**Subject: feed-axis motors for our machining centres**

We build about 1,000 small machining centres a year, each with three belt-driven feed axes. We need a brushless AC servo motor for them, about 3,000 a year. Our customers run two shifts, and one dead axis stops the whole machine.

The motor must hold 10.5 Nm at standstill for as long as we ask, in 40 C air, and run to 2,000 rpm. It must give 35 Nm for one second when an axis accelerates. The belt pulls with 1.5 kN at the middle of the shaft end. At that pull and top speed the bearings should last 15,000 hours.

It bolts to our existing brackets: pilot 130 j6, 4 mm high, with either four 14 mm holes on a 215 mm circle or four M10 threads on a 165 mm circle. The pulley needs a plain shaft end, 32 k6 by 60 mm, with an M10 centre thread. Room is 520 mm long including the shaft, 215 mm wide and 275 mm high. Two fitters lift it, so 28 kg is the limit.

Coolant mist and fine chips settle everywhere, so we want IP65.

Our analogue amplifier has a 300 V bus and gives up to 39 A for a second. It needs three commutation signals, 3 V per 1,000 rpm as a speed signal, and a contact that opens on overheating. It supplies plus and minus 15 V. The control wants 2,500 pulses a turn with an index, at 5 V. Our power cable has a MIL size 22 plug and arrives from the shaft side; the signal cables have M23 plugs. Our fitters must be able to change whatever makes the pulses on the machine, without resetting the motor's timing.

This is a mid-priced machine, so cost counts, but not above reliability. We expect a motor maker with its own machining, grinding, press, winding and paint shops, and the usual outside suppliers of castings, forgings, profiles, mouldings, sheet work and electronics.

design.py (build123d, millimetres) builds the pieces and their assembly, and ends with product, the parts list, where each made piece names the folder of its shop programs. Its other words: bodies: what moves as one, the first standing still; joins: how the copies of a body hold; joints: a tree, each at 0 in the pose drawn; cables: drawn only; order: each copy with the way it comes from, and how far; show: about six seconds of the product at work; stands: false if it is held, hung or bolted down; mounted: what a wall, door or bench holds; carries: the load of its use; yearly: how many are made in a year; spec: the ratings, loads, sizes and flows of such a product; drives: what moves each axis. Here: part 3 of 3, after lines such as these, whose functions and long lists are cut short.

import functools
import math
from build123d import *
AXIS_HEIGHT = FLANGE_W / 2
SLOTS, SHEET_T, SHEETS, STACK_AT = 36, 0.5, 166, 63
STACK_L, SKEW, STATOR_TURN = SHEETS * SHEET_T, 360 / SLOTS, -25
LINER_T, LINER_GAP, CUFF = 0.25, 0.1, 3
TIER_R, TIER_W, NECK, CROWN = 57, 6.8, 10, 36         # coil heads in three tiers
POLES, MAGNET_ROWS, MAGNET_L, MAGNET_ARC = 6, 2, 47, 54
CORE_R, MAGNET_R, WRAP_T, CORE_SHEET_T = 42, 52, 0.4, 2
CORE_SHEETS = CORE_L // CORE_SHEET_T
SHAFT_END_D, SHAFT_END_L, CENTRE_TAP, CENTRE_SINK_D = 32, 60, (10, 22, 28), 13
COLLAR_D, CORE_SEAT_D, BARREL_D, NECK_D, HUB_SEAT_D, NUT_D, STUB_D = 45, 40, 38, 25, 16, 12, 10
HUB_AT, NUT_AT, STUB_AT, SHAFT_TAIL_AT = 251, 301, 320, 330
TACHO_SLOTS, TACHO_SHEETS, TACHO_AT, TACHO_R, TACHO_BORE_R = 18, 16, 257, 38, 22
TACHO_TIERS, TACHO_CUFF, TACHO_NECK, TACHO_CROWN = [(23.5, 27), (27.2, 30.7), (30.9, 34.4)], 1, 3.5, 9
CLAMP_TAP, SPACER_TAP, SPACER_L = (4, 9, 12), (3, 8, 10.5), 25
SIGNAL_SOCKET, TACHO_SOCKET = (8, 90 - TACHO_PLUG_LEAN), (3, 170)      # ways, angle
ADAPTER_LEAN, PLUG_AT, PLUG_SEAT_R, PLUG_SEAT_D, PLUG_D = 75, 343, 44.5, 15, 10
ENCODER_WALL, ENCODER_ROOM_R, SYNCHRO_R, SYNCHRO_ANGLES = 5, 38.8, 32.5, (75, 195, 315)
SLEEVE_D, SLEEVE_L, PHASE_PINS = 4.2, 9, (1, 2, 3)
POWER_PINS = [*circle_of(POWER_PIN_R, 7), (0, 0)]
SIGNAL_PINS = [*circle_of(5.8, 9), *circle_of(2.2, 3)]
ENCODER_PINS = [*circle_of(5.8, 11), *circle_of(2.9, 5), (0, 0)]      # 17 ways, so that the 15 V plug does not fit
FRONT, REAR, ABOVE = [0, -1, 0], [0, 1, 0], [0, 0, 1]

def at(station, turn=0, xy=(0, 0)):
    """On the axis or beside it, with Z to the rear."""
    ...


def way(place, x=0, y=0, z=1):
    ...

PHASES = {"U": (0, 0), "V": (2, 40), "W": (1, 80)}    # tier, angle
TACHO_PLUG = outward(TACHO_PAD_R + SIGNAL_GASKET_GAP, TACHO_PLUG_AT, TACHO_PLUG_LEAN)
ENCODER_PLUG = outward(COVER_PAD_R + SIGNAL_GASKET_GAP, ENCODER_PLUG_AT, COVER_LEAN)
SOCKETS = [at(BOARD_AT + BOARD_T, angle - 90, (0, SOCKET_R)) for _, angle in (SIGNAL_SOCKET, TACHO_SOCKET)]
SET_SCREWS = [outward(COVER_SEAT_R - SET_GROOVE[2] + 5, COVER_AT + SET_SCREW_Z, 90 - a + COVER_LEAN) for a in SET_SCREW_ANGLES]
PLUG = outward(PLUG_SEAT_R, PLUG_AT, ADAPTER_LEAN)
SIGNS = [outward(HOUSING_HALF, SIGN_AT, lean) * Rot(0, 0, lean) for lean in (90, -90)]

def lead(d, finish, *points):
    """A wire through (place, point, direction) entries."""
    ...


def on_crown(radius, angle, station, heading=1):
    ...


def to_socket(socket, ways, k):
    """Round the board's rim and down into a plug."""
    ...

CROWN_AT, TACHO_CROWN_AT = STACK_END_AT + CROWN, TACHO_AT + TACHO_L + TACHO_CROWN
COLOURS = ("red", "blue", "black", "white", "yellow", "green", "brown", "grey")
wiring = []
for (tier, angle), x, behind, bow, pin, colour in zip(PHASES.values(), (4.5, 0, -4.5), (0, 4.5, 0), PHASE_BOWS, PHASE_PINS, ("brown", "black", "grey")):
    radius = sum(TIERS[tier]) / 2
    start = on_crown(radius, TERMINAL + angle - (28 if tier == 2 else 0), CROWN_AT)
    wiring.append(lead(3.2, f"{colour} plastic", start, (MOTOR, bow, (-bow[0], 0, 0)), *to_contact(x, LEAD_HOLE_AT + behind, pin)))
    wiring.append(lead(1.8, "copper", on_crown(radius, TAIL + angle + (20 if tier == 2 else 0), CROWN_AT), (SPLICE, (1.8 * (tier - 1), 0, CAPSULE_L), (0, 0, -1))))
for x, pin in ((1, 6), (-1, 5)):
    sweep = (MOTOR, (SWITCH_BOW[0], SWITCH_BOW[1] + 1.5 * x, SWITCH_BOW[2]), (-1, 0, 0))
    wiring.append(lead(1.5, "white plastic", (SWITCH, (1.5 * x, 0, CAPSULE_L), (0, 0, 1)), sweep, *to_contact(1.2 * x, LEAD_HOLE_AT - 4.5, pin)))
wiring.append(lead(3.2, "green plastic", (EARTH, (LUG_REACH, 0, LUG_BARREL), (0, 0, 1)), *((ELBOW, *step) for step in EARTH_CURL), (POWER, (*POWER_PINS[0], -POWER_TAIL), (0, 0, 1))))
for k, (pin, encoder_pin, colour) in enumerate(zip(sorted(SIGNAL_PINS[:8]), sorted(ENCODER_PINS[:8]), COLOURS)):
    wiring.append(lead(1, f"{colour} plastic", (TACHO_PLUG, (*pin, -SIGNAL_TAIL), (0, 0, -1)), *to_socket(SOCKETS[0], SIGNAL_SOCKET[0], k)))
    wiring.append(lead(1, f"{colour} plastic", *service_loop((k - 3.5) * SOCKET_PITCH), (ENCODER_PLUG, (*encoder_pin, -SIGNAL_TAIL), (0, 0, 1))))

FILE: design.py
for k, (tier, colour) in enumerate(zip(TACHO_TIERS, COLOURS)):
    radius = sum(tier) / 2
    wiring.append(lead(1, f"{colour} plastic", on_crown(radius, 128 + 40 * k, TACHO_CROWN_AT), *to_socket(SOCKETS[1], TACHO_SOCKET[0], k)))
    if k:
        wiring.append(lead(0.6, "copper", on_crown(sum(TACHO_TIERS[k - 1]) / 2, 12 + 40 * k, TACHO_CROWN_AT), on_crown(radius, 50 + 40 * k, TACHO_CROWN_AT, -1)))


# ---------------------------------------------------------------- product

def copies(name, count, first=1):
    return [f"{name}-{k}" for k in range(first, first + count)]


def made(folder, material, finish, **more):
    return {"folder": folder, "material": material, "finish": finish, **more}


def bought(name, material, finish, grams, **more):
    return {"bought": name, "material": material, "finish": finish, "grams": grams, **more}


def black_screw(name):
    return {"bought": name, "finish": "blackened steel"}


def put(names, origin, travel, **more):
    return {"put": [names] if isinstance(names, str) else names, "from": origin, "travel": travel, **more}


def in_place(name, how="wound"):
    return {"put": [name], "in_place": how}


def stacked(names, origin=REAR, travel=10):
    return [put(name, origin, travel) for name in names]


def receptacle(k, name, place):
    return [put(f"Signal gasket-{k}", way(place), 10), put([f"{name} shell-1", f"{name} insert-1"], way(place), 15),
            put(copies("Signal receptacle screw", 4, 4 * k - 3), way(place), 30)]


def drawn_in(winding):
    """The inserter draws a phase in with its wedges at one stroke; its heads are shaped afterwards."""
    wedges = [wedge for wedge, phase in zip(WEDGES, SLOT_PHASE) if phase == winding]
    return [put(wedges, REAR, STACK_L + CROWN + 5, lead=SKEW_LEAD, **ON_AXIS), in_place(winding)]


STATOR_SHEETS, CORE_PLATES, TACHO_PLATES = copies("Stator lamination", SHEETS), copies("Rotor lamination", CORE_SHEETS), copies("Tacho lamination", TACHO_SHEETS)
LINERS, WEDGES, MAGNETS = copies("Slot liner", SLOTS), copies("Slot wedge", SLOTS), copies("Magnet", POLES * MAGNET_ROWS)
WINDINGS, TACHO_WINDINGS = [f"Winding {p}-1" for p in PHASES], [f"Tacho winding {p}-1" for p in "ABC"]
SLOT_PHASE, SKEW_LEAD = [WINDINGS[(0, 2, 1)[k % 6 // 2]] for k in range(SLOTS)], 360 / SKEW * STACK_L
TACHO_LINERS, SLEEVES = copies("Tacho slot liner", TACHO_SLOTS), copies("Shrink sleeve", len(PHASE_PINS))
FRONT_RINGS, REAR_RINGS = ([f"{end} bearing {ring} ring-1" for ring in ("inner", "outer")] for end in ("Front", "Rear"))
POWER_PARTS = ["Power receptacle shell-1", "Power receptacle insert-1", *copies("Power contact", len(POWER_PINS))]
CASTING, BLACK = "aluminium A380", "black paint"
MAGNET_WIRE, TACHO_WIRE = "enamelled copper wire 2 x 1.06 class F, 204 turns", "enamelled copper wire 0.45 class F, 180 turns"
GREASE = "polyurea-ester grease for 160 C"
FRONT_NAME, REAR_NAME = f"deep-groove ball bearing 6207-2Z/C3 35x72x17, {GREASE}", f"deep-groove ball bearing 6206-2Z/C3 30x62x16, {GREASE}"
ENCODER_NAME = "incremental encoder 58 synchro flange, 2500 lines, 5 V"
POWER_NAME = "receptacle MS3102E22-23P, 8 contacts of size 12, 23 A continuous, 500 V"
SIGNAL_NAME, ENCODER_PLUG_NAME = (f"flange receptacle M23, {len(pins)} contacts" for pins in (SIGNAL_PINS, ENCODER_PINS))
ON_AXIS = {"at": [0, 0, AXIS_HEIGHT]}

product = {
    "name": "AC servo motor",
    "yearly": 3000,
    "pieces": {
        "Housing": made("housing", "aluminium 6063-T6", BLACK),
        "Front flange": made("front_flange", CASTING, "aluminium"),
        "Rear shield": made("rear_shield", CASTING, BLACK),
        "Feedback housing": made("feedback_housing", CASTING, BLACK),
        "Encoder adapter": made("encoder_adapter", CASTING, BLACK),
        "Encoder cover": made("encoder_cover", CASTING, BLACK),
        "Power elbow": made("power_elbow", CASTING, BLACK),
        "Rating plate": made("rating_plate", "aluminium 5052-H32", "dark grey paint"),
        "Shaft": made("shaft", "steel C45", "steel", threads=[{"male": True, "d": NUT_D, "pitch": 1, "from": [0, 0, STUB_AT], "to": [0, 0, NUT_AT + 1.5]}]),
        # the coil for both stators comes with its insulating coat on each side
        "Stator lamination": made("stator_lamination", "electrical steel M400-50A", "steel"),
        "Tacho lamination": made("tacho_lamination", "electrical steel M400-50A", "steel"),
        "Rotor lamination": made("rotor_lamination", "steel DC01", "steel"),
        "Rotor end plate": made("rotor_end_plate", CASTING, "aluminium"),
        "Slot wedge": made("slot_wedge", "PET", "white plastic", flexible=True),
        "Inner separator": made("inner_separator", "PET", "white plastic", flexible=True),
        "Outer separator": made("outer_separator", "PET", "white plastic", flexible=True),
        "Bearing retainer": made("bearing_retainer", "mild steel S235", "zinc steel"),
        "Tacho hub": made("tacho_hub", "free-cutting steel 11SMnPb30", "blackened steel"),
        "Position hub": made("position_hub", "free-cutting steel 11SMnPb30", "blackened steel"),
        "Sensor board": made("sensor_board", "FR4", "green"),
        "Housing gasket": made("housing_gasket", "rubber NBR", "black rubber"),
        "Adapter gasket": made("adapter_gasket", "rubber NBR", "black rubber"),
        **{f"Winding {p}": bought(MAGNET_WIRE, "copper", "copper", 1295) for p in PHASES},
        **{f"Tacho winding {p}": bought(TACHO_WIRE, "copper", "copper", 26) for p in "ABC"},
        "Slot liner": bought("cuffed slot liner, aramid paper 0.25", "card", "#e8dcae plastic", 0.9, flexible=True),
        "Tacho slot liner": bought("slot liner 10 long, aramid paper 0.25", "card", "#e8dcae plastic", 0.06, flexible=True),
        "Lacing": bought("polyester lacing tape 1.4", "fabric", "#d8c49a plastic", 2),
        "Thermal switch": bought("bimetal thermal switch 155 C, normally closed, 250 V 2.5 A", "PBT-GF30", "white plastic", 2),
        "Star splice": bought("crimp splice 6 mm2 in a class F glass sleeve, 155 C", "copper", "yellow plastic", 3),
        "Magnet": bought(f"ferrite arc magnet Y30H-2, 0.4 T, 320 kA/m, R{MAGNET_R}/R{CORE_R} x {MAGNET_L}", "ferrite", "dark grey", 101),
        "Rotor wrap": bought("epoxy-soaked glass tape 0.13, three layers", "fabric", "#b9b06a plastic", 28),
        "Tacho magnet": bought("ferrite ring magnet 43x33x12, 6 poles radial", "ferrite", "dark grey", 35),
        "Position magnet": bought("ferrite ring magnet 46x30x4, 6 poles axial", "ferrite", "dark grey", 19),
        "Front bearing inner ring": bought(FRONT_NAME, "bearing steel 100Cr6", "steel", 140),
        "Front bearing outer ring": bought(FRONT_NAME, "bearing steel 100Cr6", "steel", 150),
        "Rear bearing inner ring": bought(REAR_NAME, "bearing steel 100Cr6", "steel", 96),
        "Rear bearing outer ring": bought(REAR_NAME, "bearing steel 100Cr6", "steel", 104),
        "Shaft seal": bought("radial shaft seal DIN 3760 AS 35x52x7 FKM, greased", "rubber FKM", "black rubber", 14),
        "Circlip": bought("circlip DIN 471 35x1.5", "spring steel", "blackened steel", 4, flexible=True),
        "Wave spring": bought("wave spring washer 61x54x0.6 for bearing 62, 4.6 free, 150 N at 3", "spring steel", "blackened steel", 3, flexible=True),
        "Rotor key": bought("parallel key DIN 6885 A 12x8x90", "steel C45", "steel", 66),
        "Hub key": bought("parallel key DIN 6885 A 5x5x36", "steel C45", "steel", 7),
        "Hot-surface sign": bought("hot-surface sign ISO 7010 W017, triangle 50, self-adhesive aluminium 0.5, 150 C", "aluminium 5052-H32", "yellow paint", 1.4),
        "Lead bush": bought("push-in cable bush for a 16 hole, 15 long, 130 C", "PA6-GF30", "black plastic", 1),
        "Board washer": {"bought": "ISO7089 M3"},
        "Sealing washer": bought("bonded seal M4, 7 x 1, NBR lip", "mild steel S235", "zinc steel", 0.2),
        "Earth lock washer": bought("serrated lock washer DIN 6798 A 4.3", "spring steel", "zinc steel", 0.1),
        "Hub washer": {"bought": "ISO7089 M12"},
        "Hub nut": {"bought": "ISO10511 M12x1"},
        "Tacho clamp washer": bought("servo cleat 12x3 with heel, for M4", "mild steel S235", "zinc steel", 1.7),
        "Board spacer": bought("hexagon spacer M3x25, male and female", "brass C360", "nickel", 5, threads=[
            {"male": True, "d": 3, "pitch": 0.5, "from": [0, 0, 0], "to": [0, 0, -6]}, {"male": False, "d": 3, "pitch": 0.5, "from": [0, 0, SPACER_L], "to": [0, 0, SPACER_L - 8]}]),
        "Signal socket": bought("JST PH header B8B-PH-K with keyed plug PHR-8, 105 C", "PA6", "white plastic", 1),
        "Tacho socket": bought("JST PH header B3B-PH-K with keyed plug PHR-3, 105 C", "PA6", "white plastic", 0.5),
        "Coupling": bought("bellows coupling 20x26 with clamp hubs, bores 10 and 6", "stainless steel 304", "steel", 18),
        "Encoder body": bought(ENCODER_NAME, "aluminium 6061-T6", "aluminium", 235),
        "Encoder shaft": bought(ENCODER_NAME, "stainless steel 304", "steel", 15),
        "Synchro clamp": bought("synchro clamp 9x5 for M3", "mild steel S235", "zinc steel", 2),
        "Access plug": bought("slotted screw plug M10x1 with captive sealing ring", "brass C360", BLACK, 7, threads=[{"male": True, "d": PLUG_D, "pitch": 1, "from": [0, 0, 0], "to": [0, 0, -6]}]),
        "Earth lug": bought("upright ring terminal M4, 2.5 mm2", "copper", "tin", 2),
        "Power receptacle shell": bought(POWER_NAME, "aluminium 6061-T6", "nickel", 26),
        "Power receptacle insert": bought(POWER_NAME, "bakelite", "black plastic", 10),
        "Power contact": bought(POWER_NAME, "brass C360", "silver", 1.8),
        "Shrink sleeve": bought("heat-shrink tube 4.8/2.4, PVDF 175 C, 9 long", "PTFE", "black plastic", 0.1),
        "Signal receptacle shell": bought(SIGNAL_NAME, "brass C360", "nickel", 30),
        "Signal receptacle insert": bought(SIGNAL_NAME, "PBT-GF30", "#7d8a3a plastic", 6),
        "Encoder receptacle shell": bought(ENCODER_PLUG_NAME, "brass C360", "nickel", 30),
        "Encoder receptacle insert": bought(ENCODER_PLUG_NAME, "PBT-GF30", "#7d8a3a plastic", 7),
        # the case reaches 110 C, so its seals are of FKM; the feedback's covers stay cooler
        "Signal gasket": bought("flange gasket for M23 receptacle, FKM", "rubber FKM", "black rubber", 0.3),
        "Shield O-ring": {"bought": "ORING 165x2", "material": "rubber FKM"},
        "Power O-ring": {"bought": "ORING 35x1.5", "material": "rubber FKM"},
        "Cover O-ring": {"bought": "ORING 82x1.5"},
        # every screw but the earth screw goes in with medium thread locker, which is not listed as a join
        "Flange screw": black_screw("ISO4762 M8x25"),
        "Shield screw": black_screw("ISO4762 M8x25"),
        "Retainer screw": black_screw("ISO7380 M5x12"),
        "Feedback housing screw": black_screw("ISO4762 M4x40"),
        "Adapter screw": black_screw("ISO4762 M4x12"),
        "Tacho clamp screw": black_screw("ISO4762 M4x10"),
        "Earth screw": {"bought": "ISO4762 M4x8"},
        "Elbow screw": black_screw("ISO4762 M3x12"),
        "Elbow rear screw": black_screw("ISO4762 M3x14"),
        "Synchro screw": black_screw("ISO4762 M3x10"),
        "Board screw": black_screw("ISO4762 M3x8"),
        "Power receptacle screw": black_screw("ISO4762 M3x8"),
        "Signal receptacle screw": black_screw("ISO4762 M2.5x6"),
        "Cover set screw": black_screw("ISO4026 M3x5"),
    },
    "bodies": {
        "stator": ["Housing-1"],
        "rotor": ["Shaft-1", "Rotor key-1", *CORE_PLATES, *MAGNETS, *copies("Rotor end plate", 2), "Rotor wrap-1", FRONT_RINGS[0], REAR_RINGS[0], "Circlip-1", "Hub key-1",
                  "Tacho hub-1", "Tacho magnet-1", "Position hub-1", "Position magnet-1", "Hub washer-1", "Hub nut-1", "Coupling-1", "Encoder shaft-1"],
    },
    "joins": [
        *([a, b, "glue"] for stack in (STATOR_SHEETS, TACHO_PLATES) for a, b in zip(stack, stack[1:])),
        # the housing is heated to 160 C and shrunk onto the stack
        *([sheet, "Housing-1", "press"] for sheet in STATOR_SHEETS),
        ["Lead bush-1", "Housing-1", "press"],
        # varnish bonds each liner, wedge, separator and winding to all that it touches; one or two partners are listed
        *([liner, STATOR_SHEETS[0], "glue"] for liner in LINERS),
        *([part, winding, "glue"] for parts in (LINERS, WEDGES) for part, winding in zip(parts, SLOT_PHASE)),
        *([f"{kind} separator-{k}", "Winding W-1", "glue"] for kind in ("Inner", "Outer") for k in (1, 2)),
        *([f"Lacing-{k}", "Winding V-1", "tie"] for k in (1, 2)),
        *([part, "Outer separator-2", "glue"] for part in ("Thermal switch-1", "Star splice-1")),
        *([liner, TACHO_PLATES[0], "glue"] for liner in TACHO_LINERS),
        *([winding, TACHO_LINERS[2 * k], "glue"] for k, winding in enumerate(TACHO_WINDINGS)),
        *([sleeve, f"Power contact-{pin + 1}", "press"] for sleeve, pin in zip(SLEEVES, PHASE_PINS)),
        *([part, "Shaft-1", "press"] for part in (*copies("Rotor end plate", 2), FRONT_RINGS[0], REAR_RINGS[0])),
        # retaining compound takes up the play of the core's bore and keyway, so that reversing doesn't rock it
        *([sheet, "Shaft-1", "glue"] for sheet in CORE_PLATES),
        # each magnet is bonded to all the plates under it, and the wrap to the magnets too; one partner is listed
        *([magnet, CORE_PLATES[k // POLES * CORE_SHEETS // 2 + CORE_SHEETS // 4], "glue"] for k, magnet in enumerate(MAGNETS)),
        *(["Rotor wrap-1", plate, "glue"] for plate in copies("Rotor end plate", 2)),
        ["Circlip-1", "Shaft-1", "snap"],
        ["Shaft seal-1", "Front flange-1", "press"],
        # thread sealant shuts the four holes that go through to the flange's face
        *([screw, "Front flange-1", "glue"] for screw in copies("Retainer screw", 4)),
        # the core's ribs set the rotor's poles to the keyways, and a fixture the ring magnets'; the board's slots and the tachometer's clamps trim the timing
        ["Tacho magnet-1", "Tacho hub-1", "glue"],
        ["Position magnet-1", "Position hub-1", "glue"],
        ["Coupling-1", "Shaft-1", "clamp"],
        ["Coupling-1", "Encoder shaft-1", "clamp"],
        ["Signal socket-1", "Sensor board-1", "solder"],
        ["Tacho socket-1", "Sensor board-1", "solder"],
        ["Rating plate-1", "Housing-1", "glue"],
        *([sign, "Housing-1", "glue"] for sign in copies("Hot-surface sign", 2)),
    ],
    "joints": [{"name": "shaft", "type": "hinge", "on": "stator", "moves": "rotor", "axis": FRONT, **ON_AXIS}],
    # all three windings and all twelve magnets make the torque; one of each is named
    "drives": [{"joint": "shaft", "by": ["Winding U-1", "Magnet-1"], "rated": 10.5, "peak": 35, "speed": 12000, "brake": False}],
    # The amplifier stands in the machine's cabinet; it has the fuses and the current limit, and every lead ends at a receptacle.
    # 300 V bus: amplifier, power receptacle, three 2.5 mm2 leads in sleeved cups, windings U, V, W, star splice.
    # Earth: power receptacle, 2.5 mm2 lead, lug, lock washer and screw of its own on the housing's bare seat.
    #   The elbow is screwed down on that seat and the receptacle's shell on the elbow's milled face, bare metal on bare metal.
    # 24 V 0.1 A enable loop: power receptacle, thermal switch and back; when it opens, the amplifier cuts the drive. Two contacts stay free for a brake.
    # +15 V and -15 V, 0.15 A: amplifier, receptacle on the rear shield, sensor board; back go three Hall signals and the tachometer's pair.
    # Tachometer windings A, B, C, in star: three leads to the sensor board's switch bridge, which gives 3 V at 1,000 rpm.
    # 5 V 0.12 A: machine control, receptacle on the cover, encoder; back go tracks A, B and the index, each as a pair.
    "cables": wiring,
    "order": [
        {"group": "wound stator", "steps": [
            {"put": STATOR_SHEETS[:1]}, *stacked(STATOR_SHEETS[1:]),
            put(LINERS, REAR, STACK_L + 2 * CUFF, lead=SKEW_LEAD, **ON_AXIS),
            *drawn_in("Winding V-1"), in_place("Outer separator-1"), in_place("Outer separator-2"), *drawn_in("Winding W-1"),
            in_place("Inner separator-1"), in_place("Inner separator-2"), *drawn_in("Winding U-1"),
            put(["Thermal switch-1", "Star splice-1"], REAR, 20), in_place("Lacing-1", "tied"), in_place("Lacing-2", "tied")]},
        {"group": "rotor", "steps": [
            {"put": ["Shaft-1"]}, put("Rotor end plate-1", REAR, 303), put("Rotor key-1", ABOVE, 15), *stacked(CORE_PLATES, REAR, 293),
            put(MAGNETS[:POLES], REAR, 104), put(MAGNETS[POLES:], REAR, 57), put("Rotor end plate-2", REAR, 200), in_place("Rotor wrap-1"), put(REAR_RINGS, REAR, 115)]},
        {"group": "drive end", "steps": [
            {"put": ["Front flange-1"]}, put(FRONT_RINGS, REAR, 25), put("Bearing retainer-1", REAR, 10), put(copies("Retainer screw", 4), REAR, 20), put("Shield O-ring-1", REAR, 20),
            # a sleeve through the seal's bore backs the inner ring while the shaft is pressed in; the circlip goes over the seal's track on a thimble
            put("@rotor", REAR, 100), put("Circlip-1", FRONT, 80), put("Shaft seal-1", FRONT, 75)]},

        {"group": "rear shield", "steps": [{"put": ["Rear shield-1"]}, put("Wave spring-1", FRONT, 35), put("Shield O-ring-2", FRONT, 15)]},
        {"group": "tacho rotor", "steps": [{"put": ["Tacho hub-1"]}, put("Tacho magnet-1", FRONT, 20)]},
        {"group": "position rotor", "steps": [{"put": ["Position hub-1"]}, put("Position magnet-1", FRONT, 20)]},
        {"group": "tacho stator", "steps": [{"put": TACHO_PLATES[:1]}, *stacked(TACHO_PLATES[1:]), put(TACHO_LINERS, REAR, 15), *(in_place(winding) for winding in TACHO_WINDINGS[::-1])]},
        {"group": "board", "steps": [{"put": ["Sensor board-1"]}, put(["Signal socket-1", "Tacho socket-1"], REAR, 10)]},
        {"group": "feedback housing", "steps": [
            {"put": ["Feedback housing-1"]}, put("Housing gasket-1", FRONT, 10), put("Adapter gasket-1", REAR, 10), put("Encoder adapter-1", REAR, 10), put(copies("Adapter screw", 4), FRONT, 45)]},
        {"group": "cover", "steps": [{"put": ["Encoder cover-1"]}, *receptacle(2, "Encoder receptacle", ENCODER_PLUG)]},
        {"group": "power receptacle", "steps": [{"put": POWER_PARTS}, put(SLEEVES, REAR, 12)]},
        # a mandrel lowers the stator into the hot housing, with the notch within a degree of the top
        {"put": ["Housing-1"]}, put("@wound stator", FRONT, 173), put("Lead bush-1", ABOVE, 20),
        put("@drive end", FRONT, 318), put(copies("Flange screw", 4), FRONT, 40),
        put("@rear shield", REAR, 125), put(copies("Shield screw", 4), REAR, 40),
        put("Earth lug-1", ABOVE, 10), put("Earth lock washer-1", ABOVE, 15), put("Earth screw-1", ABOVE, 15), put("Power O-ring-1", ABOVE, 15), put("Power elbow-1", ABOVE, 20),
        put(copies("Elbow rear screw", 2), ABOVE, 65),
        # the two front screws go into their notches from the side, and take a ball-end key that leans 10 degrees
        {"put": ["Elbow screw-1"], "path": [[0, 0, 12.1], [-20, 0, 0]]}, {"put": ["Elbow screw-2"], "path": [[0, 0, 12.1], [20, 0, 0]]},
        put("Power O-ring-2", FRONT, 10), put("@power receptacle", FRONT, 25), put(copies("Power receptacle screw", 4), FRONT, 30),
        put("Hub key-1", ABOVE, 8), put("@tacho rotor", REAR, 85), put("@tacho stator", REAR, 90), put(copies("Tacho clamp washer", 3), REAR, 30), put(copies("Tacho clamp screw", 3), REAR, 40),
        *receptacle(1, "Signal receptacle", TACHO_PLUG), put(copies("Board spacer", 3), REAR, 35), put("@board", REAR, 45), put(copies("Board washer", 3), REAR, 10), put(copies("Board screw", 3), REAR, 15),
        put("@position rotor", REAR, 50), put("Hub washer-1", REAR, 35), put("Hub nut-1", REAR, 35), put("Coupling-1", REAR, 15),
        put("@feedback housing", REAR, 70), put(copies("Sealing washer", 4), REAR, 45), put(copies("Feedback housing screw", 4), REAR, 50),
        put(["Encoder body-1", "Encoder shaft-1"], REAR, 30),
        *({"put": [f"Synchro clamp-{k + 1}"], "path": [way(at(0, a - ADAPTER_LEAN), 1, 0, 0), [0, 40, 0]]} for k, a in enumerate(SYNCHRO_ANGLES)),
        put(copies("Synchro screw", 3), REAR, 45), put("Access plug-1", way(PLUG), 12),
        # the O-ring is greased, so that a hand draws the cover off
        put("Cover O-ring-1", REAR, 35), put("@cover", REAR, 40), *(put(f"Cover set screw-{k + 1}", way(place), 10) for k, place in enumerate(SET_SCREWS)),
        put("Rating plate-1", ABOVE, 10), *(put(f"Hot-surface sign-{k + 1}", way(place), 10) for k, place in enumerate(SIGNS)),
    ],
    "show": [{"move": {"shaft": 720}, "seconds": 2.5}, {"move": {"shaft": 810}, "seconds": 1}, {"move": {"shaft": 0}, "seconds": 2.5}],
    "carries": [{"on": ["Shaft-1"], "newtons": 1500}],      # belt pull
    "stands": False,
    "mounted": ["Front flange-1"],
    "spec": {"size": [192, 484, 246], "grams": 27000, "volts": 300, "watts": 2200, "ip": 65,
             "mates": [["Front flange-1", "PCD 215"], ["Front flange-1", "PCD 165"], ["Shaft-1", "M10"]],
             "loads": [{"on": "Shaft-1", "newtons": 1500, "way": [0, 0, -1], "at": [0, -SHAFT_END_L / 2, AXIS_HEIGHT]}, {"joint": "shaft", "newton_metres": 35}]},
}
